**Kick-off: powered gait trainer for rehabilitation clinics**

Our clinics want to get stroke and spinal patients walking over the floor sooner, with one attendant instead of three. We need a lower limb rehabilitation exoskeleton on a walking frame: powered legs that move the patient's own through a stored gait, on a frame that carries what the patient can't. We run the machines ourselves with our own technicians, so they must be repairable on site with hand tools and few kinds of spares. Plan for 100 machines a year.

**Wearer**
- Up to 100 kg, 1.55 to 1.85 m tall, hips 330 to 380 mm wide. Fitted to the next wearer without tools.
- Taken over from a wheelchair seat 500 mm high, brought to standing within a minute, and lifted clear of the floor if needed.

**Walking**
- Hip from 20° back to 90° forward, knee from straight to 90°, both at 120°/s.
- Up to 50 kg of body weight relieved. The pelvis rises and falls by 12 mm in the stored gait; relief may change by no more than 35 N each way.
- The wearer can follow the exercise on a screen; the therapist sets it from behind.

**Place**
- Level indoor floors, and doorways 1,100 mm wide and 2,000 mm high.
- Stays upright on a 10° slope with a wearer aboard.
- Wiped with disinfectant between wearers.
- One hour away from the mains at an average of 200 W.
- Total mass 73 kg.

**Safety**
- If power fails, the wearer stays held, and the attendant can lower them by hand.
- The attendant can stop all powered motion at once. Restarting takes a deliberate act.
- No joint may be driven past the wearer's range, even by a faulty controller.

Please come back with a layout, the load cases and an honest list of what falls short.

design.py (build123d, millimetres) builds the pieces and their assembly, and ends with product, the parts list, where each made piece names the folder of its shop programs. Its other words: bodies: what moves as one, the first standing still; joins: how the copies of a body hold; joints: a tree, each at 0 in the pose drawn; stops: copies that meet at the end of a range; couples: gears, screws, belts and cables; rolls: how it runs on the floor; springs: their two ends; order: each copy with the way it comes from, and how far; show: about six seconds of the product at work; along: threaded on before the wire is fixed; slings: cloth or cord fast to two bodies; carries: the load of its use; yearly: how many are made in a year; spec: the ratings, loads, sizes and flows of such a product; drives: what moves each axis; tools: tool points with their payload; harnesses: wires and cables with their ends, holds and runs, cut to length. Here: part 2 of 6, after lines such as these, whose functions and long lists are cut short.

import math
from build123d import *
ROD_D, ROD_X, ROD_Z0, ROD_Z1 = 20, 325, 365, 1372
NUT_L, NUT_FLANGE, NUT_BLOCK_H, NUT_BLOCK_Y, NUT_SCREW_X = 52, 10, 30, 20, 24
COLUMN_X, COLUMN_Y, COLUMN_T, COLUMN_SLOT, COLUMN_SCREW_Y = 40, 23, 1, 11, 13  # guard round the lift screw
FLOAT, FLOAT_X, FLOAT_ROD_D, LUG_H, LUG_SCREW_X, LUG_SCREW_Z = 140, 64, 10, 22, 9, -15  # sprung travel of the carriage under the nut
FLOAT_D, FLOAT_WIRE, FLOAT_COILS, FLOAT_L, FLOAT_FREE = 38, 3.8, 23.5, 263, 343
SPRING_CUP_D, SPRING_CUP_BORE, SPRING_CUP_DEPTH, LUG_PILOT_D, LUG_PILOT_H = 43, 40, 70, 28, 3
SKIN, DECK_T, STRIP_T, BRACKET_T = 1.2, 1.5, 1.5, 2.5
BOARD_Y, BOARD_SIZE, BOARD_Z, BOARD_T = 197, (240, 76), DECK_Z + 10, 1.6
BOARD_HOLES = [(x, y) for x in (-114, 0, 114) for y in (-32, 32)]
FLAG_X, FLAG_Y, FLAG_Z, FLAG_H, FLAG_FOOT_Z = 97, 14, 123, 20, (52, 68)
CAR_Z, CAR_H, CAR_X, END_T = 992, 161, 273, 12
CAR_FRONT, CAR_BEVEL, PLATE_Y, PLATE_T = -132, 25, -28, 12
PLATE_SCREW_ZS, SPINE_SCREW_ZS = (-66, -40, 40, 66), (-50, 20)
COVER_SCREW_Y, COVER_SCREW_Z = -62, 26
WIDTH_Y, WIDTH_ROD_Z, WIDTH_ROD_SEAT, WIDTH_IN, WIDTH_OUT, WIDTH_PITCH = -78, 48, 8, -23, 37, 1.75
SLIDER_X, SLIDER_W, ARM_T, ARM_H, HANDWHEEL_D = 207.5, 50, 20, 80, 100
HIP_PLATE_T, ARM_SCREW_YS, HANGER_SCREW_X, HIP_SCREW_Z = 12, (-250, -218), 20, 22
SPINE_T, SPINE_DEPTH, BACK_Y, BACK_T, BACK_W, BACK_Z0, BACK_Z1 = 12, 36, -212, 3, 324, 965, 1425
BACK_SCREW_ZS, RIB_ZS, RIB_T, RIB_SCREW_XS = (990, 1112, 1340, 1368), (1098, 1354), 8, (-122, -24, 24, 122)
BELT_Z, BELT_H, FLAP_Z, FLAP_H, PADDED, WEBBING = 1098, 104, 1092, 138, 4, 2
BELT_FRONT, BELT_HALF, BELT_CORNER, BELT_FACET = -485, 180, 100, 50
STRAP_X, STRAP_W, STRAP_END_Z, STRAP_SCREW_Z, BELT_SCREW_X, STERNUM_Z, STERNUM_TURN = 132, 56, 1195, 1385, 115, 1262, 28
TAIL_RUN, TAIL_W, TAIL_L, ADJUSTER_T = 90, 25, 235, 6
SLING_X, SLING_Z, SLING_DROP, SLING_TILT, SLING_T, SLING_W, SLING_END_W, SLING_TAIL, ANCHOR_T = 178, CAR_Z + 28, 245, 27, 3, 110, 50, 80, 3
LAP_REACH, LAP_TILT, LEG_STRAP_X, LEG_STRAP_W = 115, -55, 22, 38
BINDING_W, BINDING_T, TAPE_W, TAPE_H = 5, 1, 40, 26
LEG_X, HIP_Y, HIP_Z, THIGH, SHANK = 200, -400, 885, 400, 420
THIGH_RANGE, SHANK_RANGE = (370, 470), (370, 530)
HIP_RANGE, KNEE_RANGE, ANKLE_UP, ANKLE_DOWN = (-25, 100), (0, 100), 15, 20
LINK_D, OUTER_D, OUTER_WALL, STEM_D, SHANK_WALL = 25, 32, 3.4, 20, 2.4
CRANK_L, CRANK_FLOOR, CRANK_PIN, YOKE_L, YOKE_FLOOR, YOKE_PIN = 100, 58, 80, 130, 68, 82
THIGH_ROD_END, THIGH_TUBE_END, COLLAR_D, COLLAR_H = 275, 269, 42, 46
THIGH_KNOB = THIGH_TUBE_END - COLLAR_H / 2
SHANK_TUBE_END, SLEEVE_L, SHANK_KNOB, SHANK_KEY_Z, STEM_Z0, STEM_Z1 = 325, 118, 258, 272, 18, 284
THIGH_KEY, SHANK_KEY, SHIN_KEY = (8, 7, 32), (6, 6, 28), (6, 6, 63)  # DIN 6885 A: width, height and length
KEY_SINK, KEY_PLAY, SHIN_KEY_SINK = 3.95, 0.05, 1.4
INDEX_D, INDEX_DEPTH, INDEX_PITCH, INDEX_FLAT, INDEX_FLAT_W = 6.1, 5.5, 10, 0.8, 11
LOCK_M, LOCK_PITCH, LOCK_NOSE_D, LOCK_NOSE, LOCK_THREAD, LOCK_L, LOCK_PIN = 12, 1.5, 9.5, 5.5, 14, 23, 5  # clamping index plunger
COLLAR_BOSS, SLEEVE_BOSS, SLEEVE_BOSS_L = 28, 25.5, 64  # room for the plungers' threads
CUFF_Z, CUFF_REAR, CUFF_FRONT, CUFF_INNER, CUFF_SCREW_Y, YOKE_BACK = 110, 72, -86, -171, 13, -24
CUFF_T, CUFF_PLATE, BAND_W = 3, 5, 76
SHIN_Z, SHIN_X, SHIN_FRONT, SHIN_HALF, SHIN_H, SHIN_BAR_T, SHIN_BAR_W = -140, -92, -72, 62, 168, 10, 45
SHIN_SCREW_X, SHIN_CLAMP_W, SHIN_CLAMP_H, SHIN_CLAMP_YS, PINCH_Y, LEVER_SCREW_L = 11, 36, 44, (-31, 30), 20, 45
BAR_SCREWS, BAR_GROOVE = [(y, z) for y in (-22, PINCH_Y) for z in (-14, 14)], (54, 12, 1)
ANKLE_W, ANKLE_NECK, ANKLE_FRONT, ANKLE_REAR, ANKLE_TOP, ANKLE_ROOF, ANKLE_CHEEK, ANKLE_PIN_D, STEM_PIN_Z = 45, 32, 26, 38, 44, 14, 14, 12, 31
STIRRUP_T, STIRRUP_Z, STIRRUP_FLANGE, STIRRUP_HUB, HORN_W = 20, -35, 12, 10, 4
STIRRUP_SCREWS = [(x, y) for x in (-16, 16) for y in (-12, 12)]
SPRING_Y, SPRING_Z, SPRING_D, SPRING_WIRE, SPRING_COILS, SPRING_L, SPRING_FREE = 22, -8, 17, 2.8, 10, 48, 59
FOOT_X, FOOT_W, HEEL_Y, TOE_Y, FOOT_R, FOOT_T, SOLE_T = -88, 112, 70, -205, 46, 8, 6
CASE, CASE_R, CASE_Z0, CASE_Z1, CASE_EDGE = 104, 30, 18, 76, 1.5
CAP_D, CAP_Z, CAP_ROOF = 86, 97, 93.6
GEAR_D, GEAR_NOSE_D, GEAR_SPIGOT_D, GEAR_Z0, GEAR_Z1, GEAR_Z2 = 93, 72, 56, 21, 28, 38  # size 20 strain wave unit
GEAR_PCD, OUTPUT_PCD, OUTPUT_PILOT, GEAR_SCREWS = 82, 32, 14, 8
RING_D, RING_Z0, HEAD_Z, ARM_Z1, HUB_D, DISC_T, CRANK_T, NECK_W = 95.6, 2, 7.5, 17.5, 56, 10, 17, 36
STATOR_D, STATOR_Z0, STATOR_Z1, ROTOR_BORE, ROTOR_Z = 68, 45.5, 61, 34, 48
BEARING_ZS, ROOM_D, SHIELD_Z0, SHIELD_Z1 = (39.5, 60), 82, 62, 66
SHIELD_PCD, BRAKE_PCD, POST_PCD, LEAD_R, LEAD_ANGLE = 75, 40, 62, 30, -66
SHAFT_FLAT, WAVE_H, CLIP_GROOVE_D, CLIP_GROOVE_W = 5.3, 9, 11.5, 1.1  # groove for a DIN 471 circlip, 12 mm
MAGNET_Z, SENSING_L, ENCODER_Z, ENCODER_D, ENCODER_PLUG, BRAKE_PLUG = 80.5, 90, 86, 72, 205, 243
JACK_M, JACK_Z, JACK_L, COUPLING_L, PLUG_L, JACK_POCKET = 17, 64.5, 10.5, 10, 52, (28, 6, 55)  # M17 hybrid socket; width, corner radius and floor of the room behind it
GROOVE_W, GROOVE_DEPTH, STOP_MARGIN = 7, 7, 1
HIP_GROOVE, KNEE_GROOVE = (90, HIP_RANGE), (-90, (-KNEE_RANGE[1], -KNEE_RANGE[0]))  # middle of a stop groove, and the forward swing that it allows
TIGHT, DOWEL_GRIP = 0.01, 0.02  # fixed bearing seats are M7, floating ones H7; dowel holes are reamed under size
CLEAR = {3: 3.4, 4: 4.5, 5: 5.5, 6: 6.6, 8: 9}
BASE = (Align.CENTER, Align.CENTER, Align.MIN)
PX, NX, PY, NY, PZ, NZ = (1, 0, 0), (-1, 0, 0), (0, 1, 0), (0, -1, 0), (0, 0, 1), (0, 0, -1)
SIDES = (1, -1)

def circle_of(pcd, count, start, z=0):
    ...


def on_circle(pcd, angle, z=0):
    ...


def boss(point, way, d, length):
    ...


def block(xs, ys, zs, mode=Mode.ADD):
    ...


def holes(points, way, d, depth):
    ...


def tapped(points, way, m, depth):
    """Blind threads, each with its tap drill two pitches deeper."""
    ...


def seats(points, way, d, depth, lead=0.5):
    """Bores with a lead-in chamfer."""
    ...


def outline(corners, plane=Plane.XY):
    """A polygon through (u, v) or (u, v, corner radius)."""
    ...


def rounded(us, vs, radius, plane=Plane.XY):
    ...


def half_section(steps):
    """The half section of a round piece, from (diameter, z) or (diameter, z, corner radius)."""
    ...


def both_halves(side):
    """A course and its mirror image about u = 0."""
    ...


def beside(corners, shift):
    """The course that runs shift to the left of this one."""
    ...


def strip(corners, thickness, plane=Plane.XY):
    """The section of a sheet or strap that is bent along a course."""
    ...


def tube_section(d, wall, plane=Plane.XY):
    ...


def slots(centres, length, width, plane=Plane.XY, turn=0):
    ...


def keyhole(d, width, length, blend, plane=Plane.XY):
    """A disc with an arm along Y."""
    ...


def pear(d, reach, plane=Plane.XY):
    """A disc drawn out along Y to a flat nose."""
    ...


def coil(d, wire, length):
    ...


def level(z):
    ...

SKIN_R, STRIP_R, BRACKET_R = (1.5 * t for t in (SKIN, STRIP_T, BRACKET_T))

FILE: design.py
def make_nut_block():
    """A yoke on the lift nut; the carriage hangs from its two arms."""
    neck = COLUMN_SLOT / 2 - 1.5
    arm = [(COLUMN_X - 6, NUT_BLOCK_Y, 10), (COLUMN_X - 6, neck, 5), (FLOAT_X - 11, neck, 5), (FLOAT_X - 6, 8, 4), (FLOAT_X + 8, 8, 7)]
    with BuildPart() as piece:
        extrude(outline(both_halves(arm + [(x, -y, r) for x, y, r in arm[::-1]])), NUT_BLOCK_H)
        seats([(0, 0, 0)], PZ, 32, NUT_BLOCK_H)
        tapped([(s * NUT_SCREW_X, 0, 0) for s in SIDES], PZ, 6, 12)
        holes([(s * FLOAT_X, 0, 0) for s in SIDES], PZ, CLEAR[6], NUT_BLOCK_H)
    return piece.part


def make_nut_lug():
    """Rests on a float spring's cup; its slot lets the carriage lean under load without bending the lift screw."""
    half = FLOAT_D / 2
    with BuildPart() as piece:
        extrude(outline([(-half, PLATE_Y), (half, PLATE_Y), (half, half, half - 1), (-half, half, half - 1)]), -LUG_H)
        boss((0, 0, -LUG_H), NZ, LUG_PILOT_D, LUG_PILOT_H)
        extrude(slots([(0, 0)], FLOAT_ROD_D + 4, FLOAT_ROD_D + 0.4, turn=90), -LUG_H - LUG_PILOT_H, mode=Mode.SUBTRACT)
        tapped([(s * LUG_SCREW_X, PLATE_Y, LUG_SCREW_Z) for s in SIDES], PY, 6, 15)
    return piece.part


def make_spring_cup():
    """Pressed on the nut lug's pilot. It seats the float spring and keeps it straight above the guide sleeve, which it passes as the carriage sinks."""
    mouth = LUG_PILOT_H + SPRING_CUP_DEPTH
    with BuildPart() as piece:
        boss((0, 0, 0), NZ, SPRING_CUP_D, mouth)
        seats([(0, 0, -mouth)], PZ, SPRING_CUP_BORE, SPRING_CUP_DEPTH, 0.8)
        seats([(0, 0, 0)], NZ, LUG_PILOT_D - 0.1, LUG_PILOT_H)
    return piece.part


def make_float_spring():
    """The pair gives 4.5 N/mm: 360 N carry the carriage and the legs, and the nut's height sets up to 65 kg of relief on top of that.

    A relief of 20 kg lies 42 mm off the top buffers, and a rise and fall of 12 mm changes it by 27 N each way.
    A hoisted wearer of 100 kg sinks 5 mm into the lower buffers.
    """
    return coil(FLOAT_D, FLOAT_WIRE, FLOAT_L)


FLAG_COURSE = [(PLATE_Y + STRIP_T / 2, FLAG_FOOT_Z[0] - 8), (PLATE_Y + STRIP_T / 2, FLAG_Z - FLAG_H / 2, STRIP_R), (FLAG_Y - STRIP_T / 2, FLAG_Z - FLAG_H / 2, STRIP_R), (FLAG_Y - STRIP_T / 2, FLAG_Z + FLAG_H / 2)]


def make_limit_flag():
    with BuildPart() as piece:
        extrude(strip(FLAG_COURSE, STRIP_T, Plane.YZ), 10, both=True)
        holes([(0, PLATE_Y, z) for z in FLAG_FOOT_Z], PY, CLEAR[4], STRIP_T)
    return piece.part


COVER_Z, COVER_Y, COVER_BEVEL = (CAR_H + SKIN) / 2, CAR_FRONT - SKIN / 2, CAR_BEVEL + 0.2
COVER_COURSE = [(PLATE_Y, COVER_Z), (COVER_Y + COVER_BEVEL, COVER_Z, SKIN_R), (COVER_Y, COVER_Z - COVER_BEVEL, SKIN_R), (COVER_Y, 0.4)]


def make_pelvis_cover():
    """The upper or lower half of the pelvis box, notched for the spine and the travel of the hip brackets."""
    notch = ARM_H / 2 + 2
    with BuildPart() as piece:
        extrude(strip(COVER_COURSE, SKIN, Plane.YZ), CAR_X + END_T, both=True)
        block((-SPINE_T / 2 - 1, SPINE_T / 2 + 1), (CAR_FRONT - 5, CAR_FRONT + 5), (0, notch), Mode.SUBTRACT)
        for s in SIDES:
            block((s * (SLIDER_X + WIDTH_IN - ARM_T / 2 - 2), s * (SLIDER_X + WIDTH_OUT + ARM_T / 2 + 2)), (CAR_FRONT - 5, CAR_FRONT + 5), (0, notch), Mode.SUBTRACT)
            holes([(s * (CAR_X + END_T / 2), COVER_SCREW_Y, CAR_H / 2)], PZ, CLEAR[4], SKIN)
            holes([(s * (CAR_X + END_T / 2), CAR_FRONT, COVER_SCREW_Z)], NY, CLEAR[4], SKIN)
    return piece.part


def make_spine():
    """Middle support of the width rods, drawn forward and up to carry the back plate."""
    root, top, h = PLATE_Y - PLATE_T, BACK_SCREW_ZS[-1] + 12 - CAR_Z, ARM_H / 2
    with BuildPart() as piece:
        extrude(outline([(root, -70), (root, 70), (-96, 70, 10), (-122, h, 10), (BACK_Y + SPINE_DEPTH, h, 40), (BACK_Y + SPINE_DEPTH, top, 12), (BACK_Y, top),
                         (BACK_Y, -h), (-122, -h, 10), (-96, -70, 10)]), SPINE_T)
        holes([(WIDTH_Y, s * WIDTH_ROD_Z, 0) for s in SIDES], PZ, ROD_D + 0.1, SPINE_T)
        extrude(slots([(-122, 0)], 100, 32), SPINE_T, mode=Mode.SUBTRACT)
        tapped([(root, z, SPINE_T / 2) for z in SPINE_SCREW_ZS], NX, 6, 17)
        tapped([(BACK_Y, z - CAR_Z, SPINE_T / 2) for z in BACK_SCREW_ZS], PX, 6, 15)
    return piece.part


def make_hip_bracket():
    """Slides on the width rods. X runs backward, Y up and Z outboard."""
    side = SLIDER_W / 2
    with BuildPart() as piece:
        extrude(outline([(0, -48), (0, 48), (-18, 48), (-18, ARM_H / 2, 7), (ARM_SCREW_YS[0] - 15 - WIDTH_Y, ARM_H / 2, 8),
                         (ARM_SCREW_YS[0] - 15 - WIDTH_Y, -ARM_H / 2, 8), (-18, -ARM_H / 2, 7), (-18, -48)]), ARM_T / 2, both=True)
        extrude(slots([(0, 0)], 2 * WIDTH_ROD_Z + 36, 36, turn=90), side, both=True)
        extrude(rounded((-124, -36), (-23, 23), 16), ARM_T, both=True, mode=Mode.SUBTRACT)
        seats([(0, s * WIDTH_ROD_Z, side) for s in SIDES], NZ, 24, SLIDER_W)
        seats([(0, 0, side)], NZ, 20, 24)
        holes([(0, 0, side)], NZ, 13, SLIDER_W)
        holes([(0, 0, side - 12)], PX, 5, 20)
        holes([(y - WIDTH_Y, s * HIP_SCREW_Z, -side) for y in ARM_SCREW_YS for s in SIDES], PZ, 8, SLIDER_W)
    return piece.part


HIP_PLATE_SCREWS = [(y, s * HIP_SCREW_Z) for y in (*ARM_SCREW_YS, HIP_Y - HANGER_SCREW_X, HIP_Y + HANGER_SCREW_X) for s in SIDES]


def make_hip_plate():
    """Splices the hip hanger to the hip bracket."""
    with BuildPart() as piece:
        extrude(rounded((-35, ARM_SCREW_YS[1] + 15 - HIP_Y), (-ARM_H / 2 + 3, ARM_H / 2 - 3), 8), HIP_PLATE_T)
        holes([(y - HIP_Y, z, 0) for y, z in HIP_PLATE_SCREWS], PZ, CLEAR[8], HIP_PLATE_T)
    return piece.part


SCREW_TIP, SCREW_COLLAR = SLIDER_X - SLIDER_W / 2 + WIDTH_IN - CAR_X, SLIDER_X + SLIDER_W / 2 + WIDTH_OUT - CAR_X
HANDWHEEL_Z, HANDWHEEL_SET, RELIEF = END_T + 0.2, 6, 3  # the thread stops RELIEF short of the collar
HANDWHEEL_HUB, HANDWHEEL_PIN_D = 28, 4
HANDWHEEL_PIN_AT = (0, -HANDWHEEL_HUB / 2, HANDWHEEL_Z + HANDWHEEL_SET)


def make_width_screw():
    """M12; trapped in the end plate between its collar and the handwheel, whose cross pin carries the torque and the sling's inward pull."""
    with BuildPart() as piece:
        revolve(half_section([(0, SCREW_TIP), (10, SCREW_TIP), (12, SCREW_TIP + 1), (12, SCREW_COLLAR), (22, SCREW_COLLAR), (22, -0.1), (11.95, -0.1),
                              (11.95, 33.5), (11, 34), (0, 34)]), Axis.Z)
        holes([HANDWHEEL_PIN_AT], PY, HANDWHEEL_PIN_D - DOWEL_GRIP, HANDWHEEL_HUB)
        tapped([(0, 0, SCREW_TIP)], PZ, 6, 12)
    return piece.part


def make_width_nut():
    with BuildPart() as piece:  # pressed in, 0.04 tight
        revolve(half_section([(12, -RELIEF - 1), (13, -RELIEF - 1), (13, 0), (20.04, 0), (20.04, -23), (19.2, -24), (12, -24)]), Axis.Z)
    return piece.part


# ======== Vest

def make_back_plate():
    with BuildPart() as piece:
        extrude(rounded((-BACK_W / 2, BACK_W / 2), (0, BACK_Z1 - BACK_Z0), 30), BACK_T)
        for s in SIDES:
            for zs in ((20, 76), (200, 362)):
                extrude(rounded((s * 32, s * 128), zs, 20), BACK_T, mode=Mode.SUBTRACT)
        seats([(x, z - BACK_Z0, BACK_T) for z in RIB_ZS for x in RIB_SCREW_XS], NZ, CLEAR[4], BACK_T, 2.25)
        holes([(0, z - BACK_Z0, 0) for z in BACK_SCREW_ZS], PZ, CLEAR[6], BACK_T)
        holes([(x, z - BACK_Z0, 0) for x, z in BELT_SCREWS + SHOULDER_SCREWS], PZ, CLEAR[5], BACK_T)
    return piece.part


def make_back_rib():
    """Clasps the spine from behind, and carries the back plate out to the belt's and the shoulder straps' screws."""
    notch = SPINE_T / 2 + 0.1
    with BuildPart() as piece:
        extrude(outline(both_halves([(notch, SPINE_DEPTH + 0.2), (notch, 0), (STRAP_X + 6, 0), (STRAP_X + 6, 12, 5), (18, SPINE_DEPTH + 12, 20)])), RIB_T / 2, both=True)
        for s in SIDES:
            extrude(outline([(s * 34, 8, 5), (s * 120, 8, 4), (s * 34, 34, 5)]), RIB_T, both=True, mode=Mode.SUBTRACT)
        tapped([(x, 0, 0) for x in RIB_SCREW_XS], PY, 4, 11)
    return piece.part


BELT_SCREWS = [(s * BELT_SCREW_X, BELT_Z + t * 30) for s in SIDES for t in SIDES]
SHOULDER_SCREWS = [(s * STRAP_X + t * 13, STRAP_SCREW_Z) for s in SIDES for t in SIDES]


def make_back_pad():
    with BuildPart() as piece:
        extrude(rounded((-BACK_W / 2, BACK_W / 2), (BELT_Z + BELT_H / 2 + 5 - BACK_Z1, 0), 30), 20)
    return piece.part


def make_lumbar_pad():
    with BuildPart() as piece:
        extrude(rounded((-100, 100), (-BELT_H / 2, BELT_H / 2), 20), 15)
    return piece.part


FACET = Vector(math.cos(math.radians(BELT_FACET)), math.sin(math.radians(BELT_FACET)))
BELT_REAR = BACK_Y - BACK_T - PADDED / 2
BELT_SIDE = [(0.5, BELT_FRONT), (BELT_CORNER, BELT_FRONT, 70), (BELT_HALF, BELT_FRONT + (BELT_HALF - BELT_CORNER) * FACET.Y / FACET.X, 40), (BELT_HALF, BELT_REAR, 50)]
BELT_COURSE = both_halves(BELT_SIDE)


def on_facet(run, out):
    """A point on the belt's slanted left front, out from the belt's middle layer."""
    return tuple(Vector(BELT_CORNER, BELT_FRONT) + FACET * run + Vector(FACET.Y, -FACET.X) * out)[:2]


FLAP_CORNER = (BELT_CORNER + PADDED * math.tan(math.radians(BELT_FACET / 2)), BELT_FRONT - PADDED, 70 + PADDED)
FLAP_COURSE = [(-on_facet(38, PADDED)[0], on_facet(38, PADDED)[1]), (-FLAP_CORNER[0], *FLAP_CORNER[1:]), FLAP_CORNER, on_facet(38, PADDED)]
BELT_TAB_R = 70 + 2 * PADDED
BELT_TAB_CORNER = on_facet(70 * math.tan(math.radians(BELT_FACET / 2)) - BELT_TAB_R * math.tan(math.radians(BELT_FACET / 4)), 2 * PADDED)
BELT_TAB_TIP = Pos(BELT_TAB_CORNER) * Rot(0, 0, BELT_FACET / 2) * Pos(-25, 0)
BELT_TAB_COURSE = [tuple(BELT_TAB_TIP.position)[:2], (*BELT_TAB_CORNER, BELT_TAB_R),
                   (*on_facet(42, 2 * PADDED), 10), (*on_facet(56, PADDED), 10), on_facet(76, PADDED)]
TAIL_FOLD = on_facet(78, (PADDED + WEBBING) / 2)
CHEST_Y = TAIL_FOLD[1] + (PADDED + WEBBING) / 2
TAB_COURSE = [(STRAP_X - 16, TAIL_FOLD[1]), (*TAIL_FOLD, 4), on_facet(TAIL_RUN + TAIL_W / 2, (PADDED + WEBBING) / 2)]
ADJUSTER_Z, TAIL_OUT = STRAP_END_Z - 22, ADJUSTER_T + 1.5 * WEBBING
TAIL_COURSE = [(-WEBBING / 2, BELT_Z - 40 - ADJUSTER_Z), (-WEBBING / 2, WEBBING / 2, 1.5 * WEBBING), (-TAIL_OUT, WEBBING / 2, 1.5 * WEBBING), (-TAIL_OUT, -TAIL_L)]
SLING_KNEE, SLING_SLOPE, SLING_FOLD, FOLD_FLAT = 64, 28, 28, 0.5


def through_buckle(side):
    """A sling's side from its buckle on, with the spare length that is folded back inside it."""
    radius = 1.5 * SLING_T
    fold, knee, onward = beside([(SLING_X, -SLING_FOLD), side[0], side[1][:2]], -2 * radius - FOLD_FLAT)
    tip = Vector(knee[:2]) + (Vector(onward) - Vector(knee[:2])).normalized() * (SLING_TAIL - fold[1] + knee[1])
    return [(tip.X, tip.Y), knee, (*fold, radius), (SLING_X, -SLING_FOLD, radius), *side]


SLING_COURSE = both_halves(through_buckle([(SLING_X, -SLING_KNEE, 16), (SLING_X - (SLING_DROP - SLING_KNEE) * math.tan(math.radians(SLING_SLOPE)), -SLING_DROP, 65)]))
LAP_COURSE = both_halves(through_buckle([(SLING_X, -78, 22), (85, -LAP_REACH, 150)]))
SLING = Pos(0, HIP_Y, SLING_Z) * Rot(SLING_TILT, 0, 0) * Plane.XZ.location
LAP_BELT = Pos(0, HIP_Y - HANGER_SCREW_X, CAR_Z) * Rot(LAP_TILT, 0, 0) * Plane.XZ.location
LEG_STRAP_ENDS = [Axis(SLING * Pos(0, -SLING_DROP - SLING_T, -SLING_W / 2)), Axis(LAP_BELT * Pos(0, -LAP_REACH - SLING_T, SLING_END_W / 2))]
LEG_STRAP_COURSE = [tuple(LEG_STRAP_ENDS[0].position)[1:], (*tuple(LEG_STRAP_ENDS[0].intersect(LEG_STRAP_ENDS[1]))[1:], 50), tuple(LEG_STRAP_ENDS[1].position)[1:]]
SHOULDER_COURSE = [(BACK_Y + PADDED / 2, STRAP_SCREW_Z - 25), (BACK_Y + PADDED / 2, 1508, 28), (CHEST_Y + 22, 1410, 110), (CHEST_Y, 1305, 150), (CHEST_Y, STRAP_END_Z)]
WEBBING_COURSE = beside([(BACK_Y + PADDED / 2, STRAP_SCREW_Z + 12), *SHOULDER_COURSE[1:3], ((SHOULDER_COURSE[2][0] + CHEST_Y) / 2, (SHOULDER_COURSE[2][1] + SHOULDER_COURSE[3][1]) / 2)],
                        -(PADDED + WEBBING) / 2)
FLAP_BINDING_COURSE, TAB_BINDING_COURSE = (beside(corners, -(PADDED + BINDING_T) / 2) for corners in (FLAP_COURSE, BELT_TAB_COURSE))
STERNUM_SLANT = Pos(STRAP_X - 30, TAIL_FOLD[1]) * Rot(0, 0, STERNUM_TURN)
STERNUM_BUCKLE = STERNUM_SLANT * Pos(-28, 0)
STERNUM_SIDE = [(STRAP_X + 10, TAIL_FOLD[1]), (STRAP_X - 30, TAIL_FOLD[1], 20), (*tuple((STERNUM_SLANT * Pos(-76, 0)).position)[:2], 90)]
STERNUM_ENDS = [tuple((STERNUM_BUCKLE * Pos(s * 11, 0)).position)[:2] for s in SIDES]
STERNUM_TAB_COURSE = [*STERNUM_SIDE[:2], STERNUM_ENDS[0]]
STERNUM_COURSE = [STERNUM_ENDS[1], STERNUM_SIDE[2], *((-c[0], *c[1:]) for c in STERNUM_SIDE[::-1])]
STERNUM_TAIL_COURSE = both_halves([tuple((STERNUM_BUCKLE * Pos(-17, -WEBBING)).position)[:2],
                                   (STERNUM_SIDE[2][0] + WEBBING * math.tan(math.radians(STERNUM_TURN / 2)), STERNUM_SIDE[2][1] - WEBBING, 90 + WEBBING)])


def band(corners, thickness, width):
    """A strap, pad or cuff of even width, centred on Z = 0."""
    with BuildPart() as piece:
        extrude(strip(corners, thickness), width / 2, both=True)
    return piece.part


def tab(corners, thickness, width):
    """A strap whose free end is rounded."""
    with BuildPart() as piece:
        extrude(strip(corners, thickness), width / 2, both=True)
        fillet([piece.edges().sort_by(lambda edge: (edge.center() - Vector(*corners[-1], s * width / 2)).length)[0] for s in SIDES], width / 2 - 1)
    return piece.part


def make_chest_belt():
    with BuildPart() as piece:
        extrude(strip(BELT_COURSE, PADDED), BELT_H / 2, both=True)
        holes([(x, BACK_Y, z - BELT_Z) for x, z in BELT_SCREWS], NY, 6, 2 * PADDED)
        holes([(0, BACK_Y, BACK_SCREW_ZS[1] - BELT_Z)], NY, 12, 2 * PADDED)
    return piece.part


def make_chest_flap():
    """Closes the belt with hook-and-loop tape."""
    return band(FLAP_COURSE, PADDED, FLAP_H)


def make_flap_binding():
    return band(FLAP_BINDING_COURSE, BINDING_T, BINDING_W)


def belt_tab_outline(inset):
    half = BELT_H / 2 - 2 - inset
    return BELT_TAB_TIP * rounded((inset, BELT_HALF), (-half, half), 14 - inset, Plane.XZ)


def make_belt_tab():
    """Pulled forward over the flap's end, it tightens the belt."""
    with BuildPart() as piece:
        extrude(strip(BELT_TAB_COURSE, PADDED), BELT_H / 2, both=True)
        extrude(belt_tab_outline(0), BELT_HALF, both=True, mode=Mode.INTERSECT)
    return piece.part


def make_tab_binding():
    with BuildPart() as piece:
        extrude(strip(TAB_BINDING_COURSE, BINDING_T), BELT_H / 2, both=True)
        extrude(belt_tab_outline(0), BELT_HALF, both=True, mode=Mode.INTERSECT)
        extrude(belt_tab_outline(BINDING_W), BELT_HALF, both=True, mode=Mode.SUBTRACT)
    return piece.part


def make_shoulder_strap():
    """Padded; its front end tapers to the width of the webbing's tab."""
    with BuildPart() as piece:
        extrude(strip(SHOULDER_COURSE, PADDED, Plane.YZ), STRAP_W / 2, both=True)
        holes([(x - STRAP_X, BACK_Y, z) for x, z in SHOULDER_SCREWS[:2]], PY, 6, PADDED)
        for s in SIDES:
            extrude(outline([(s * 17, STRAP_END_Z), (s * 17, STRAP_END_Z + 36), (s * STRAP_W / 2, STRAP_END_Z + 54), (s * STRAP_W / 2, STRAP_END_Z)],
                            Plane.XZ.offset(-CHEST_Y)), PADDED, both=True, mode=Mode.SUBTRACT)
    return piece.part


def make_shoulder_webbing():
    """Sewn along the top of a shoulder strap; it carries a ladder lock."""
    return band(WEBBING_COURSE, WEBBING, TAIL_W)


def make_strap_tab():
    """Carries the adjuster at the end of a shoulder strap."""
    return band(TAB_COURSE, WEBBING, 32)


def make_strap_tail():
    """Sewn to the belt, it runs up through the adjuster; the spare length hangs down."""
    return band(TAIL_COURSE, WEBBING, TAIL_W)


def make_seat_sling():
    """Passes under the buttocks from hip hanger to hip hanger, and carries the weight that the foot plates do not."""
    with BuildPart() as piece:
        extrude(strip(SLING_COURSE, SLING_T), SLING_W / 2, both=True)
        for s in SIDES:
            block((-2 * SLING_X, 2 * SLING_X), (0, -SLING_KNEE - 10), (s * SLING_END_W / 2, s * SLING_W), Mode.SUBTRACT)
            taper = outline([(0, s * SLING_END_W / 2), (-52, s * SLING_END_W / 2), (-112, s * SLING_W / 2), (0, s * SLING_W / 2)], Plane.YZ)
            for t in SIDES:
                extrude(Pos(t * SLING_X, -SLING_KNEE) * Rot(0, 0, -t * SLING_SLOPE) * taper, 5 * SLING_T, both=True, mode=Mode.SUBTRACT)
    return piece.part


def make_lap_belt():
    """Crosses the front of the pelvis and keeps it on the sling: under 1000 N, the sling pulls with 830 and this belt with 460."""
    return band(LAP_COURSE, SLING_T, SLING_END_W)


def make_leg_strap():
    """Runs between the legs from the sling to the lap belt, and closes a loop round each thigh."""
    return band(LEG_STRAP_COURSE, SLING_T, LEG_STRAP_W)


def make_sternum_strap():
    return band(STERNUM_COURSE, WEBBING, 20)


def make_sternum_tail():
    """The spare end of the sternum strap."""
    end = STERNUM_TAIL_COURSE[0][0] + WEBBING
    with BuildPart() as piece:
        extrude(strip(STERNUM_TAIL_COURSE, WEBBING), 50, both=True)
        extrude(outline([(end, 10), (end, -10), (-end, -36), (-end, -16)], Plane.XZ), -2 * BELT_FRONT, mode=Mode.INTERSECT)
    return piece.part


def make_sternum_tab():
    return band(STERNUM_TAB_COURSE, WEBBING, 20)


# ======== Joint module, the same at hips and knees; its socket points along +Y

def gear_screws(z):
    return circle_of(GEAR_PCD, GEAR_SCREWS, 180 / GEAR_SCREWS, z)


def make_joint_housing():
    with BuildPart() as piece:
        with BuildSketch(level(CASE_Z0)):
            RectangleRounded(CASE, CASE, CASE_R)
        extrude(amount=CASE_Z1 - CASE_Z0)
        chamfer(piece.edges().group_by(Axis.Z)[0] + piece.edges().group_by(Axis.Z)[-1], CASE_EDGE)
        seats([(0, 0, CASE_Z0)], PZ, RING_D + 0.4, GEAR_Z1 - CASE_Z0)
        seats([(0, 0, GEAR_Z1)], PZ, GEAR_SPIGOT_D, GEAR_Z2 + 0.3 - GEAR_Z1)
        seats([(0, 0, CASE_Z1)], NZ, ROOM_D, CASE_Z1 - SHIELD_Z0)
        seats([(0, 0, SHIELD_Z0)], NZ, STATOR_D, SHIELD_Z0 - STATOR_Z0)
        holes([(0, 0, STATOR_Z0)], NZ, STATOR_D - 4, 1)
        seats([(0, 0, BEARING_ZS[0] + 5)], NZ, 24 - TIGHT, 5, 0.3)  # 6802 bearing
        holes([(0, 0, GEAR_Z2)], PZ, 21, 5)
        tapped(gear_screws(GEAR_Z1), PZ, 5, 11)
        tapped(circle_of(SHIELD_PCD, 3, 0, SHIELD_Z0), NZ, 3, 7)
        wide, corner, floor = JACK_POCKET
        extrude(rounded((-wide / 2, wide / 2), (0, CASE / 2 - JACK_L), corner, level(floor)), CASE_Z1 - floor, mode=Mode.SUBTRACT)
        holes([(0, CASE / 2, JACK_Z)], NY, JACK_M, JACK_L + 2)
    return piece.part


def make_joint_cap():
    with BuildPart() as piece:
        revolve(half_section([(0, CAP_Z), (CAP_D - 8, CAP_Z), (CAP_D, CAP_Z - 4), (CAP_D, CASE_Z1), (ROOM_D - 0.1, CASE_Z1), (ROOM_D - 0.1, CASE_Z1 - 1.6),
                              (ROOM_D - 0.9, CASE_Z1 - 2), (ROOM_D - 4, CASE_Z1 - 2), (ROOM_D - 4, CAP_ROOF), (0, CAP_ROOF)]), Axis.Z)
        seats(circle_of(POST_PCD, 3, 30, CAP_Z), NZ, CLEAR[3], CAP_Z - CAP_ROOF, 1.7)
    return piece.part


def make_rotor_shaft():
    """Hollow; one flat drives the wave generator, the other the brake disc. The wave generator sits between a shoulder and a circlip, the magnet on a shoulder."""
    low, high, tip, end, wave, groove = BEARING_ZS[0] + 5, BEARING_ZS[1], GEAR_Z1 - 3, MAGNET_Z + 3, GEAR_Z1 + WAVE_H, GEAR_Z1 - CLIP_GROOVE_W
    with BuildPart() as piece:
        revolve(half_section([(7, tip), (11, tip), (11.97, tip + 0.5), (11.97, groove), (CLIP_GROOVE_D, groove), (CLIP_GROOVE_D, GEAR_Z1), (11.97, GEAR_Z1), (11.97, wave),
                              (14.2, wave), (15.01, wave + 0.4), (15.01, low), (17.5, low), (17.5, ROTOR_Z - 2), (38, ROTOR_Z - 2), (38, ROTOR_Z), (ROTOR_BORE - 0.05, ROTOR_Z),
                              (ROTOR_BORE - 0.05, high - 1.5), (ROTOR_BORE - 1, high - 1), (17.5, high - 1), (17.5, high), (15.01, high), (15.01, high + 5.1), (14.2, high + 5.5),
                              (11.97, high + 5.5), (11.97, MAGNET_Z), (9.97, MAGNET_Z), (9.97, end - 0.5), (9, end), (7, end)]), Axis.Z)
        block((-6, 6), (SHAFT_FLAT, 7), (tip, wave), Mode.SUBTRACT)
        block((-6, 6), (SHAFT_FLAT, 7), (SHIELD_Z1 + 2, end), Mode.SUBTRACT)
    return piece.part


def make_end_shield():
    """Notched for the socket and the motor's leads; the rotor's second bearing floats in it."""
    seat = BEARING_ZS[1]
    with BuildPart() as piece:
        revolve(half_section([(21, SHIELD_Z1), (21, seat + 5.2), (24, seat + 5.2), (24, seat + 0.3), (24.6, seat), (32, seat), (32, SHIELD_Z0),
                              (ROOM_D - 0.8, SHIELD_Z0), (ROOM_D - 0.04, SHIELD_Z0 + 0.4), (ROOM_D - 0.04, SHIELD_Z1)]), Axis.Z)
        extrude(rounded((-JACK_POCKET[0] / 2, JACK_POCKET[0] / 2), (26, 60), 5, level(seat)), 10, mode=Mode.SUBTRACT)
        extrude(slots([on_circle(2 * LEAD_R + 20, LEAD_ANGLE)[:2]], 30, 10, level(seat), LEAD_ANGLE), 10, mode=Mode.SUBTRACT)
        holes(circle_of(SHIELD_PCD, 3, 0, seat), PZ, CLEAR[3], 10)
        holes(circle_of(POST_PCD, 3, 30, seat) + circle_of(BRAKE_PCD, 3, 90, seat), PZ, 3, 10)
    return piece.part


def make_encoder_board():
    with BuildPart() as piece:
        Cylinder(ENCODER_D / 2, BOARD_T, align=BASE)
        holes(circle_of(POST_PCD, 3, 30), PZ, 3.2, BOARD_T)
    return piece.part


def make_power_board():
    with BuildPart() as piece:
        Box(*BOARD_SIZE, BOARD_T, align=BASE)
        holes([(x, y, 0) for x, y in BOARD_HOLES], PZ, 3.2, BOARD_T)
    return piece.part


def stop_place(groove, side, z):
    """The stop pin stands in the middle of its groove when the joint is in the middle of its range."""
    middle, swing = groove
    return on_circle(GEAR_PCD, middle - side * sum(swing) / 2, z)


def gear_ring(groove):
    """The ring that sits on the reducer's nose, with a stop pin hole for either leg."""
    boss((0, 0, RING_Z0), PZ, RING_D, GEAR_Z0 - RING_Z0)
    seats([(0, 0, GEAR_Z0)], NZ, GEAR_NOSE_D, GEAR_Z0)
    holes(gear_screws(RING_Z0), PZ, CLEAR[5], GEAR_Z0)
    for angle in ((k + 0.5) * 360 / GEAR_SCREWS for k in range(GEAR_SCREWS)):
        extrude(slots([on_circle(GEAR_PCD - 10, angle)[:2]], 19.6, 9.6, turn=angle), HEAD_Z, mode=Mode.SUBTRACT)
    holes([stop_place(groove, s, RING_Z0) for s in SIDES], PZ, 6 - DOWEL_GRIP, GEAR_Z0)


def make_hip_hanger():
    with BuildPart() as piece:
        extrude(keyhole(RING_D, 70, CAR_Z - HIP_Z + ARM_H / 2, 12, level(RING_Z0)), ARM_Z1 - RING_Z0)
        fillet(piece.edges().filter_by(Axis.Z).group_by(Axis.Y)[-1], 12)
        gear_ring(HIP_GROOVE)
        holes([(s * HANGER_SCREW_X, CAR_Z - HIP_Z + t * HIP_SCREW_Z, 0) for s in SIDES for t in SIDES], PZ, 8, GEAR_Z0)
        holes([(0, SLING_Z - HIP_Z, 0)], PZ, 8, GEAR_Z0)  # for the seat sling
        holes([(s * HANGER_SCREW_X, CAR_Z - HIP_Z, 0) for s in SIDES], PZ, 8, GEAR_Z0)  # for the lap belt, on either leg
    return piece.part


def make_knee_yoke():
    with BuildPart() as piece:
        extrude(keyhole(RING_D, 40, YOKE_L, 12, level(RING_Z0)), ARM_Z1 - RING_Z0)
        block((-20, 20), (CASE / 2 + 4, YOKE_L), (YOKE_BACK, GEAR_Z0))
        gear_ring(KNEE_GROOVE)
        seats([(0, YOKE_L, 0)], NY, OUTER_D + 0.2, YOKE_L - YOKE_FLOOR)
        holes([(0, YOKE_PIN, YOKE_BACK)], PZ, 6 - DOWEL_GRIP, 50)
        tapped([(s * CUFF_SCREW_Y, CUFF_Z, YOKE_BACK) for s in SIDES], PZ, 5, 8.5)
    return piece.part


def make_crank():
    """On the reducer's output; its socket takes the thigh rod or the shank tube. The stop pin runs in a closed groove, out of a finger's reach."""
    with BuildPart() as piece:
        extrude(keyhole(RING_D, NECK_W, -CRANK_FLOOR - 4, 9), -DISC_T)
        extrude(keyhole(HUB_D, NECK_W, -CRANK_FLOOR - 4, 9), -CRANK_T)
        with BuildSketch():
            for middle, (back, forth) in (HIP_GROOVE, KNEE_GROOVE):
                half = (forth - back) / 2 + STOP_MARGIN
                SlotArc(Edge.make_three_point_arc(*(on_circle(GEAR_PCD, middle + a) for a in (-half, 0, half))), GROOVE_W)
        extrude(amount=GROOVE_DEPTH, dir=NZ, mode=Mode.SUBTRACT)
        block((-NECK_W / 2, NECK_W / 2), (-CRANK_FLOOR - 4, -RING_D / 2 - 3), (-CRANK_T, CRANK_T))
        boss((0, -CRANK_FLOOR, 0), NY, 33, CRANK_L - CRANK_FLOOR)
        boss((0, 0, 0), PZ, OUTPUT_PILOT - 0.03, 3)
        seats([(0, -CRANK_L, 0)], PY, LINK_D + 0.1, CRANK_L - CRANK_FLOOR)
        holes([(0, -CRANK_PIN, -CRANK_T)], PZ, 6 - DOWEL_GRIP, 2 * CRANK_T)
        seats([(0, 0, 3)], NZ, 6 - DOWEL_GRIP, 3 + SENSING_L - MAGNET_Z)  # its floor sets the encoder's gap
        holes([(0, 0, -CRANK_T)], PZ, 4, CRANK_T)
        holes(circle_of(OUTPUT_PCD, GEAR_SCREWS, 0, -CRANK_T), PZ, CLEAR[6], CRANK_T)
        holes(circle_of(OUTPUT_PCD, GEAR_SCREWS, 0, -CRANK_T), PZ, 10.5, CRANK_T - DISC_T)
    return piece.part


# ======== Leg links, drawn for the left leg: X outboard, Y backward, Z up the link

# Each link telescopes. A parallel key, shut in under the bonded collar or sleeve, runs in a closed keyway of the rod: it carries the cuff's twist and ends
# the travel, whatever the lock does. The lock's sprung pin drops into one of a row of holes, and its threaded body then clamps the rod's play.

def keyway_of(key, centres):
    """Width, length and middle of the keyway in which a key travels between two centres."""
    return key[0] + KEY_PLAY, abs(centres[1] - centres[0]) + key[2] + KEY_PLAY, sum(centres) / 2


def flat_of(centres):
    return INDEX_FLAT_W, abs(centres[1] - centres[0]) + INDEX_FLAT_W, sum(centres) / 2


THIGH_HOLES, SHANK_HOLES = [THIGH_KNOB - v for v in THIGH_RANGE], [v - SHANK_KNOB for v in SHANK_RANGE]
THIGH_KEYWAY, SHANK_KEYWAY = keyway_of(THIGH_KEY, THIGH_HOLES), keyway_of(SHANK_KEY, [v - SHANK_KEY_Z for v in SHANK_RANGE])
THIGH_WINDOW, SHANK_WINDOW, SHIN_KEY_SEAT = (keyway_of(key, (z, z)) for key, z in ((THIGH_KEY, THIGH_KNOB), (SHANK_KEY, -SHANK_KEY_Z), (SHIN_KEY, SHIN_Z)))
KEYWAY_DEPTH = KEY_SINK + KEY_PLAY


def side_slot(d, side, slot, depth):
    """A round-ended slot along a rod or tube, on its +Y or -Y side."""
    width, length, middle = slot
    extrude(slots([(0, middle)], length, width, Plane.XZ.offset(side * (depth - d / 2)), 90), depth, dir=(0, side, 0), mode=Mode.SUBTRACT)


def index_track(d, ends):
    """A flat on the -Y side for the lock to clamp, with countersunk holes for its pin."""
    low, high = sorted(ends)
    side_slot(d, -1, flat_of(ends), INDEX_FLAT)
    seats([(0, INDEX_FLAT - d / 2, low + k * INDEX_PITCH) for k in range(round((high - low) / INDEX_PITCH) + 1)], PY, INDEX_D, INDEX_DEPTH, 0.7)


def make_thigh_rod():
    with BuildPart() as piece:
        boss((0, 0, -CRANK_FLOOR), NZ, LINK_D, THIGH_ROD_END - CRANK_FLOOR)
        index_track(LINK_D, THIGH_HOLES)
        side_slot(LINK_D, 1, THIGH_KEYWAY, KEYWAY_DEPTH)
        holes([(-LINK_D, 0, -CRANK_PIN)], PX, 6, 2 * LINK_D)
    return piece.part


def make_thigh_tube():
    with BuildPart() as piece:
        extrude(tube_section(OUTER_D, OUTER_WALL, level(YOKE_FLOOR)), THIGH_TUBE_END - YOKE_FLOOR)
        side_slot(OUTER_D, 1, THIGH_WINDOW, OUTER_WALL + 1)
        holes([(-OUTER_D, 0, YOKE_PIN)], PX, 6, 2 * OUTER_D)
        holes([(0, 0, THIGH_KNOB)], NY, LOCK_NOSE_D + 1, OUTER_D)
    return piece.part

def make_thigh_collar():
    with BuildPart() as piece:
        extrude(pear(COLLAR_D, COLLAR_BOSS, Plane.XY.rotated((0, 0, 180))), COLLAR_H / 2, both=True)
        chamfer(piece.edges().group_by(Axis.Z)[0] + piece.edges().group_by(Axis.Z)[-1], CASE_EDGE)
        for s in SIDES:
            seats([(0, 0, s * COLLAR_H / 2)], (0, 0, -s), OUTER_D + 0.2, COLLAR_H)
        holes([(0, 0, 0)], NY, LOCK_M, COLLAR_D)
        holes([(0, 0, 0)], PX, 4, COLLAR_D)
    return piece.part


def make_shank_tube():
    with BuildPart() as piece:
        extrude(tube_section(LINK_D, SHANK_WALL, level(-SHANK_TUBE_END)), SHANK_TUBE_END - CRANK_FLOOR)
        side_slot(LINK_D, -1, SHANK_WINDOW, SHANK_WALL + 1)
        side_slot(LINK_D, -1, SHIN_KEY_SEAT, SHIN_KEY_SINK)
        holes([(-LINK_D, 0, -CRANK_PIN)], PX, 6, 2 * LINK_D)
        holes([(0, 0, -SHANK_KNOB)], PY, LOCK_NOSE_D + 1, LINK_D)
    return piece.part


def make_shank_sleeve():
    top = SLEEVE_L - SHANK_TUBE_END
    with BuildPart() as piece:
        boss((0, 0, top), NZ, OUTER_D, SLEEVE_L)
        extrude(pear(OUTER_D, SLEEVE_BOSS, level(top)), SLEEVE_BOSS_L, dir=NZ)
        seats([(0, 0, top)], NZ, LINK_D + 0.2, SLEEVE_L)
        holes([(0, 0, -SHANK_KNOB)], PY, LOCK_M, OUTER_D)
    return piece.part


def make_shank_rod():
    with BuildPart() as piece:
        boss((0, 0, STEM_Z0), PZ, STEM_D, STEM_Z1 - STEM_Z0)
        index_track(STEM_D, SHANK_HOLES)
        side_slot(STEM_D, 1, SHANK_KEYWAY, KEYWAY_DEPTH)
        holes([(-STEM_D, 0, STEM_PIN_Z)], PX, 6, 2 * STEM_D)
    return piece.part


def make_ankle_block():
    """Forked over the stirrup, with the foot lifter's spring in a pocket behind the pivot."""
    with BuildPart() as piece:
        extrude(outline([(-15, ANKLE_TOP, 5), (-ANKLE_FRONT, 22, 8), (-ANKLE_FRONT, 6, 5), (-10, -ANKLE_CHEEK, 10), (10, -ANKLE_CHEEK, 10), (ANKLE_REAR, 9, 5),
                         (ANKLE_REAR, ANKLE_TOP, 8)], Plane.YZ), ANKLE_W / 2, both=True)
        block((-STIRRUP_T / 2 - 0.1, STIRRUP_T / 2 + 0.1), (-ANKLE_FRONT, ANKLE_REAR), (-ANKLE_CHEEK, ANKLE_ROOF), Mode.SUBTRACT)
        for s in SIDES:
            block((s * ANKLE_NECK / 2, s * ANKLE_W), (-ANKLE_FRONT, ANKLE_REAR), (ANKLE_ROOF + 10, ANKLE_TOP), Mode.SUBTRACT)
            seats([(s * ANKLE_W / 2, 0, 0)], (-s, 0, 0), ANKLE_PIN_D + 2, ANKLE_W / 2, 0.3)
        holes([(0, SPRING_Y, 0)], PZ, SPRING_D + 1, SPRING_Z + SPRING_L)
        seats([(0, 0, ANKLE_TOP)], NZ, STEM_D + 0.1, ANKLE_TOP - STEM_Z0)
        holes([(-ANKLE_W, 0, STEM_PIN_Z)], PX, 6 - DOWEL_GRIP, 2 * ANKLE_W)
    return piece.part


def make_stirrup():
    """X runs backward and Y up. The spring stands on its rear shoulder; its horns meet the ankle block's roof; its flange takes the foot plate's roll moment."""
    front, rear = ((ANKLE_ROOF - tip * math.sin(math.radians(a))) / math.cos(math.radians(a)) for tip, a in ((ANKLE_FRONT, ANKLE_UP), (ANKLE_REAR, ANKLE_DOWN)))
    hub, foot, flange, horn = STIRRUP_HUB, 19, STIRRUP_Z + STIRRUP_FLANGE, ANKLE_REAR - HORN_W
    with BuildPart() as piece:
        extrude(outline([(-foot, STIRRUP_Z), (foot, STIRRUP_Z), (ANKLE_REAR, -17, 10), (ANKLE_REAR, rear), (horn, rear), (horn, SPRING_Z, 3.5), (hub, SPRING_Z, 3.5),
                         (hub, hub, 9), (-hub, hub), (-ANKLE_FRONT, front), (-ANKLE_FRONT, -6, 20)]), STIRRUP_T / 2, both=True)
        block((-foot, foot), (STIRRUP_Z, flange), (-ANKLE_W / 2, ANKLE_W / 2))
        seats([(0, 0, STIRRUP_T / 2)], NZ, ANKLE_PIN_D - DOWEL_GRIP, STIRRUP_T)
        holes([(y, STIRRUP_Z, x) for x, y in STIRRUP_SCREWS], PY, 6, STIRRUP_FLANGE)
    return piece.part


def make_ankle_spring():
    """22 N/mm: it lifts the toes with 5.3 Nm at neutral and 2.3 Nm at the upper stop, against 1.5 Nm of foot and plate."""
    return coil(SPRING_D, SPRING_WIRE, SPRING_L)


# ======== Cuffs

CUFF_X, CUFF_OUT, CUFF_R, LINER = YOKE_BACK - CUFF_PLATE / 2, (CUFF_PLATE + CUFF_T) / 2, 61, 8
LINER_IN, LAP = (CUFF_T + LINER) / 2, CUFF_T + 0.2


def hook_course(inward, start_y, turn):
    """Round the back of the thigh, inward from the cuff's middle layer; it ends part of the way round the inner bend."""
    radius = CUFF_R - inward
    tangent = radius * math.tan(math.radians(turn / 2))
    x, y = CUFF_INNER + CUFF_OUT + CUFF_R - tangent, CUFF_REAR - inward
    dx, dy, _ = on_circle(2 * (tangent + 3), 180 + turn)
    return [(CUFF_X - inward, start_y), (CUFF_X - inward, y, 48 - inward), (x, y, radius), (x + dx, y + dy)]


CUFF_COURSE, LINER_COURSE = hook_course(0, -22, 45), hook_course((CUFF_PLATE + LINER) / 2, 20, 65)  # only the soft straps come between the thighs
BUCKLE_X, BUCKLE_SLOT, BUCKLE_SEAM, STRAP_OUT = -92, 7.5, 11, GEAR_Z0 + CUFF_T / 2
FOLD_R = 1.5 * CUFF_T
BUCKLE_OUT = FOLD_R + FOLD_FLAT / 2  # from the strap's middle layer to the buckle's bar
THIGH_LOOP = [(BUCKLE_X, CUFF_FRONT), (-38, CUFF_FRONT, 90), (STRAP_OUT, -24, 8), (STRAP_OUT, 24, 8), (-34, CUFF_REAR + CUFF_OUT, 60),
              (CUFF_INNER, CUFF_REAR + CUFF_OUT, CUFF_R + CUFF_OUT), (CUFF_INNER, CUFF_FRONT, 60), (BUCKLE_X - BUCKLE_SLOT, CUFF_FRONT)]
THIGH_TAIL = beside(THIGH_LOOP, -LAP)[1:4]
TAIL_Y = CUFF_FRONT - 2 * BUCKLE_OUT
TAIL_CORNER = Vector(THIGH_TAIL[0][:2]) + (Vector(THIGH_TAIL[1][:2]) - Vector(THIGH_TAIL[0][:2])) * (TAIL_Y - THIGH_TAIL[0][1]) / (THIGH_TAIL[1][1] - THIGH_TAIL[0][1])
THIGH_STRAP_COURSE = [(STRAP_OUT + LAP, 20), THIGH_TAIL[1], (TAIL_CORNER.X, TAIL_Y, THIGH_TAIL[0][2]), (BUCKLE_X - FOLD_R, TAIL_Y, FOLD_R), (BUCKLE_X - FOLD_R, CUFF_FRONT, FOLD_R),
                      *THIGH_LOOP[1:]]
WRAP, UPPER_STRAP_W, UPPER_STRAP_Y = (OUTER_D + CUFF_T) / 2, 68, 30
UPPER_STRAP_END = [(250, -148), (175, -196)]
UPPER_STRAP_COURSE = [(-WRAP, UPPER_STRAP_Y), (-WRAP, -WRAP, WRAP - 2), (WRAP, -WRAP, WRAP - 2), (WRAP, UPPER_STRAP_END[0][0])]
UPPER_STRAP_Z, UPPER_STRAP_SWING = THIGH_TUBE_END - COLLAR_H - 2, 15
ROLL_L, ROLL_W, ROLL_SEAM, ROLL_AT, ROLL_SLANT, ROLL_PLY = 160, 50, 75, (68, -52), 41, WEBBING + 0.2
ROLL_RS = [1.5 * WEBBING + k * ROLL_PLY / 2 for k in range(3)]
ROLL_TOP = 2 * ROLL_RS[2] + FOLD_FLAT
ROLL_COURSE = [(ROLL_L - ROLL_SEAM, 0), (ROLL_L, 0, ROLL_RS[2]), (ROLL_L, ROLL_TOP, ROLL_RS[2]), (0, ROLL_TOP, ROLL_RS[1]), (0, ROLL_PLY, ROLL_RS[1]),
               (ROLL_L - ROLL_PLY, ROLL_PLY, ROLL_RS[0]), (ROLL_L - ROLL_PLY, ROLL_TOP - ROLL_PLY, ROLL_RS[0]), (8, ROLL_TOP - ROLL_PLY)]


def make_thigh_cuff():
    with BuildPart() as piece:
        extrude(strip(CUFF_COURSE, CUFF_PLATE), 30, both=True)
        holes([(YOKE_BACK, s * CUFF_SCREW_Y, 0) for s in SIDES], NX, CLEAR[5], CUFF_PLATE)
    return piece.part


def make_thigh_liner():
    return band(LINER_COURSE, LINER, 70)


def make_thigh_strap():
    """One end is sewn to the buckle. The other is pulled through it and laid back on hook-and-loop tape: it closes on girths up to 700."""
    return band(THIGH_STRAP_COURSE, CUFF_T, BAND_W)


def make_left_upper_strap():
    """The second thigh strap, hanging open from its tube; it is cut on the slant to suit the thigh's taper, and its short end carries a buckle."""
    with BuildPart() as piece:
        extrude(strip(UPPER_STRAP_COURSE, CUFF_T), 200, dir=NZ)
        extrude(outline([(-30, 0), (60, 0, 60), *((*corner, 6) for corner in UPPER_STRAP_END), (32, -UPPER_STRAP_W, 20), (-30, -UPPER_STRAP_W)], Plane.YZ),
                OUTER_D, both=True, mode=Mode.INTERSECT)
    return piece.part


def make_right_upper_strap():
    return mirror(make_left_upper_strap(), Plane.YZ)


def make_upper_strap_tail():
    """Hook-and-loop webbing that takes the upper strap on round the thigh and through its buckle, 800 in all; out of use it is rolled up flat."""
    return band(ROLL_COURSE, WEBBING, ROLL_W)


def shin_course(out, end_y):
    """Round the front of the shin, out from the shell's middle layer."""
    half, front = SHIN_HALF + out, SHIN_FRONT - out
    return [(SHIN_X + half, end_y), (SHIN_X + half, front, 42 + out), (SHIN_X - half, front, 42 + out), (SHIN_X - half, end_y)]


SHIN_SHELL_COURSE, SHIN_PAD_COURSE = shin_course(0, -24), shin_course(-LINER_IN, -18)
CALF_FRONT, CALF_REAR = shin_course(CUFF_T, 0)[1:3], 56
CALF_STRAP_COURSE = [(SHIN_X, CALF_REAR), (CALF_FRONT[0][0], CALF_REAR, 58), *CALF_FRONT, (CALF_FRONT[1][0], CALF_REAR - LAP, 58),
                     (CALF_FRONT[0][0] - LAP, CALF_REAR - LAP, 58 - LAP), (CALF_FRONT[0][0] - LAP, -12)]
CALF_BINDING_COURSE = beside([*CALF_STRAP_COURSE[:5], (SHIN_X - 1, CALF_REAR - LAP)], (CUFF_T + BINDING_T) / 2)
BAR_X, BAR_Y = (SHIN_CLAMP_W + SHIN_BAR_T) / 2, SHIN_FRONT - 1.5 * CUFF_T - SHIN_BAR_T / 2
SHIN_BAR_COURSE = [(BAR_X, SHIN_CLAMP_YS[1]), (BAR_X, BAR_Y, 50), (SHIN_X - 32, BAR_Y)]
SHIN_SCREWS = [(SHIN_X + s * SHIN_SCREW_X, SHIN_FRONT + CUFF_T / 2, 0) for s in SIDES]


SHIN_KEYWAY = LINK_D / 2 - SHIN_KEY_SINK + SHIN_KEY[1] + 0.2


def make_shin_clamp():
    """The lever sets its height on the shank tube; a key carries the twist. A row of the bar's screws stands each side of the tube: the knee's peak torque puts 1.9 kN on a row."""
    half, h, slot, (front, rear) = SHIN_CLAMP_W / 2, SHIN_CLAMP_H / 2, SHIN_KEY_SEAT[0] / 2, SHIN_CLAMP_YS
    with BuildPart() as piece:
        extrude(outline([(-half, -14, 8), (-2, front, 6), (half, front, 3), (half, rear, 3), (-half, rear, 4)]), h, both=True)
        seats([(0, 0, h)], NZ, LINK_D, SHIN_CLAMP_H)
        block((-1, 1), (0, rear), (-h, h), Mode.SUBTRACT)
        block((-slot, slot), (-SHIN_KEYWAY, 0), (-h, h), Mode.SUBTRACT)
        holes([(0, PINCH_Y, 0)], PX, CLEAR[8], half)
        holes([(0, PINCH_Y, 0)], NX, 8, half)
        tapped([(half, y, z) for y, z in BAR_SCREWS], NX, 6, 12)
    return piece.part


def make_shin_bar():
    with BuildPart() as piece:
        extrude(strip(SHIN_BAR_COURSE, SHIN_BAR_T), SHIN_BAR_W / 2, both=True)
        holes([(0, y, z) for y, z in BAR_SCREWS], PX, CLEAR[6], SHIN_CLAMP_W)
        holes([(0, PINCH_Y, 0)], PX, CLEAR[8], SHIN_CLAMP_W)
        length, width, depth = BAR_GROOVE
        extrude(slots([(SHIN_X, 0)], length, width, Plane.XZ.offset(SHIN_BAR_T / 2 - BAR_Y)), depth, dir=PY, mode=Mode.SUBTRACT)
        holes(SHIN_SCREWS, NY, 5, 20)
    return piece.part


def round_off_shin(corners, half, radius):
    extrude(rounded((2 * SHIN_FRONT, corners[0][1]), (-half, half), radius, Plane.YZ), 2 * SHIN_X, mode=Mode.INTERSECT)


def make_shin_shell():
    with BuildPart() as piece:
        extrude(strip(SHIN_SHELL_COURSE, CUFF_T), SHIN_H, both=True)
        round_off_shin(SHIN_SHELL_COURSE, SHIN_H / 2, 20)
        holes(SHIN_SCREWS, NY, CLEAR[5], CUFF_T)
    return piece.part


def make_shin_pad():
    with BuildPart() as piece:
        extrude(strip(SHIN_PAD_COURSE, LINER), SHIN_H, both=True)
        round_off_shin(SHIN_PAD_COURSE, SHIN_H / 2 + 6, 24)
        holes(SHIN_SCREWS, PY, 11, LINER)
    return piece.part


def make_calf_strap():
    """Its ends lap behind the calf, with hook-and-loop tape."""
    with BuildPart() as piece:
        extrude(strip(CALF_STRAP_COURSE, CUFF_T), BAND_W / 2, both=True)
        holes(SHIN_SCREWS, NY, 10, 20)
    return piece.part


def make_calf_binding():
    return band(CALF_BINDING_COURSE, BINDING_T, BINDING_W)


def make_hook_tape():
    """On the shell, above and below the calf strap."""
    with BuildPart() as piece:
        extrude(rounded((SHIN_X - TAPE_W / 2, SHIN_X + TAPE_W / 2), (-TAPE_H / 2, TAPE_H / 2), 1), BINDING_T)
    return piece.part


# ======== Feet; X = 0 is the middle of the sole

RIM_T, HEEL_T, FOOT_HALF, FOOT_MIDDLE = 3, 4, FOOT_W / 2, SOLE_T + FOOT_T / 2
HEEL_X, RIM_X, INSTEP_X, TOE_STRAP_X = FOOT_HALF + HEEL_T / 2, FOOT_HALF + RIM_T / 2, FOOT_HALF + HEEL_T + CUFF_T / 2, FOOT_HALF + WEBBING / 2 + 0.6
HEEL_COURSE = [(HEEL_X, -40), (HEEL_X, HEEL_Y + HEEL_T / 2, FOOT_R + HEEL_T / 2), (-HEEL_X, HEEL_Y + HEEL_T / 2, FOOT_R + HEEL_T / 2), (-HEEL_X, -40)]
RIM_COURSE = [(RIM_X, TOE_Y + 58), (RIM_X, TOE_Y - RIM_T / 2, FOOT_R + RIM_T / 2), (-RIM_X, TOE_Y - RIM_T / 2, FOOT_R + RIM_T / 2), (-RIM_X, TOE_Y + 58)]
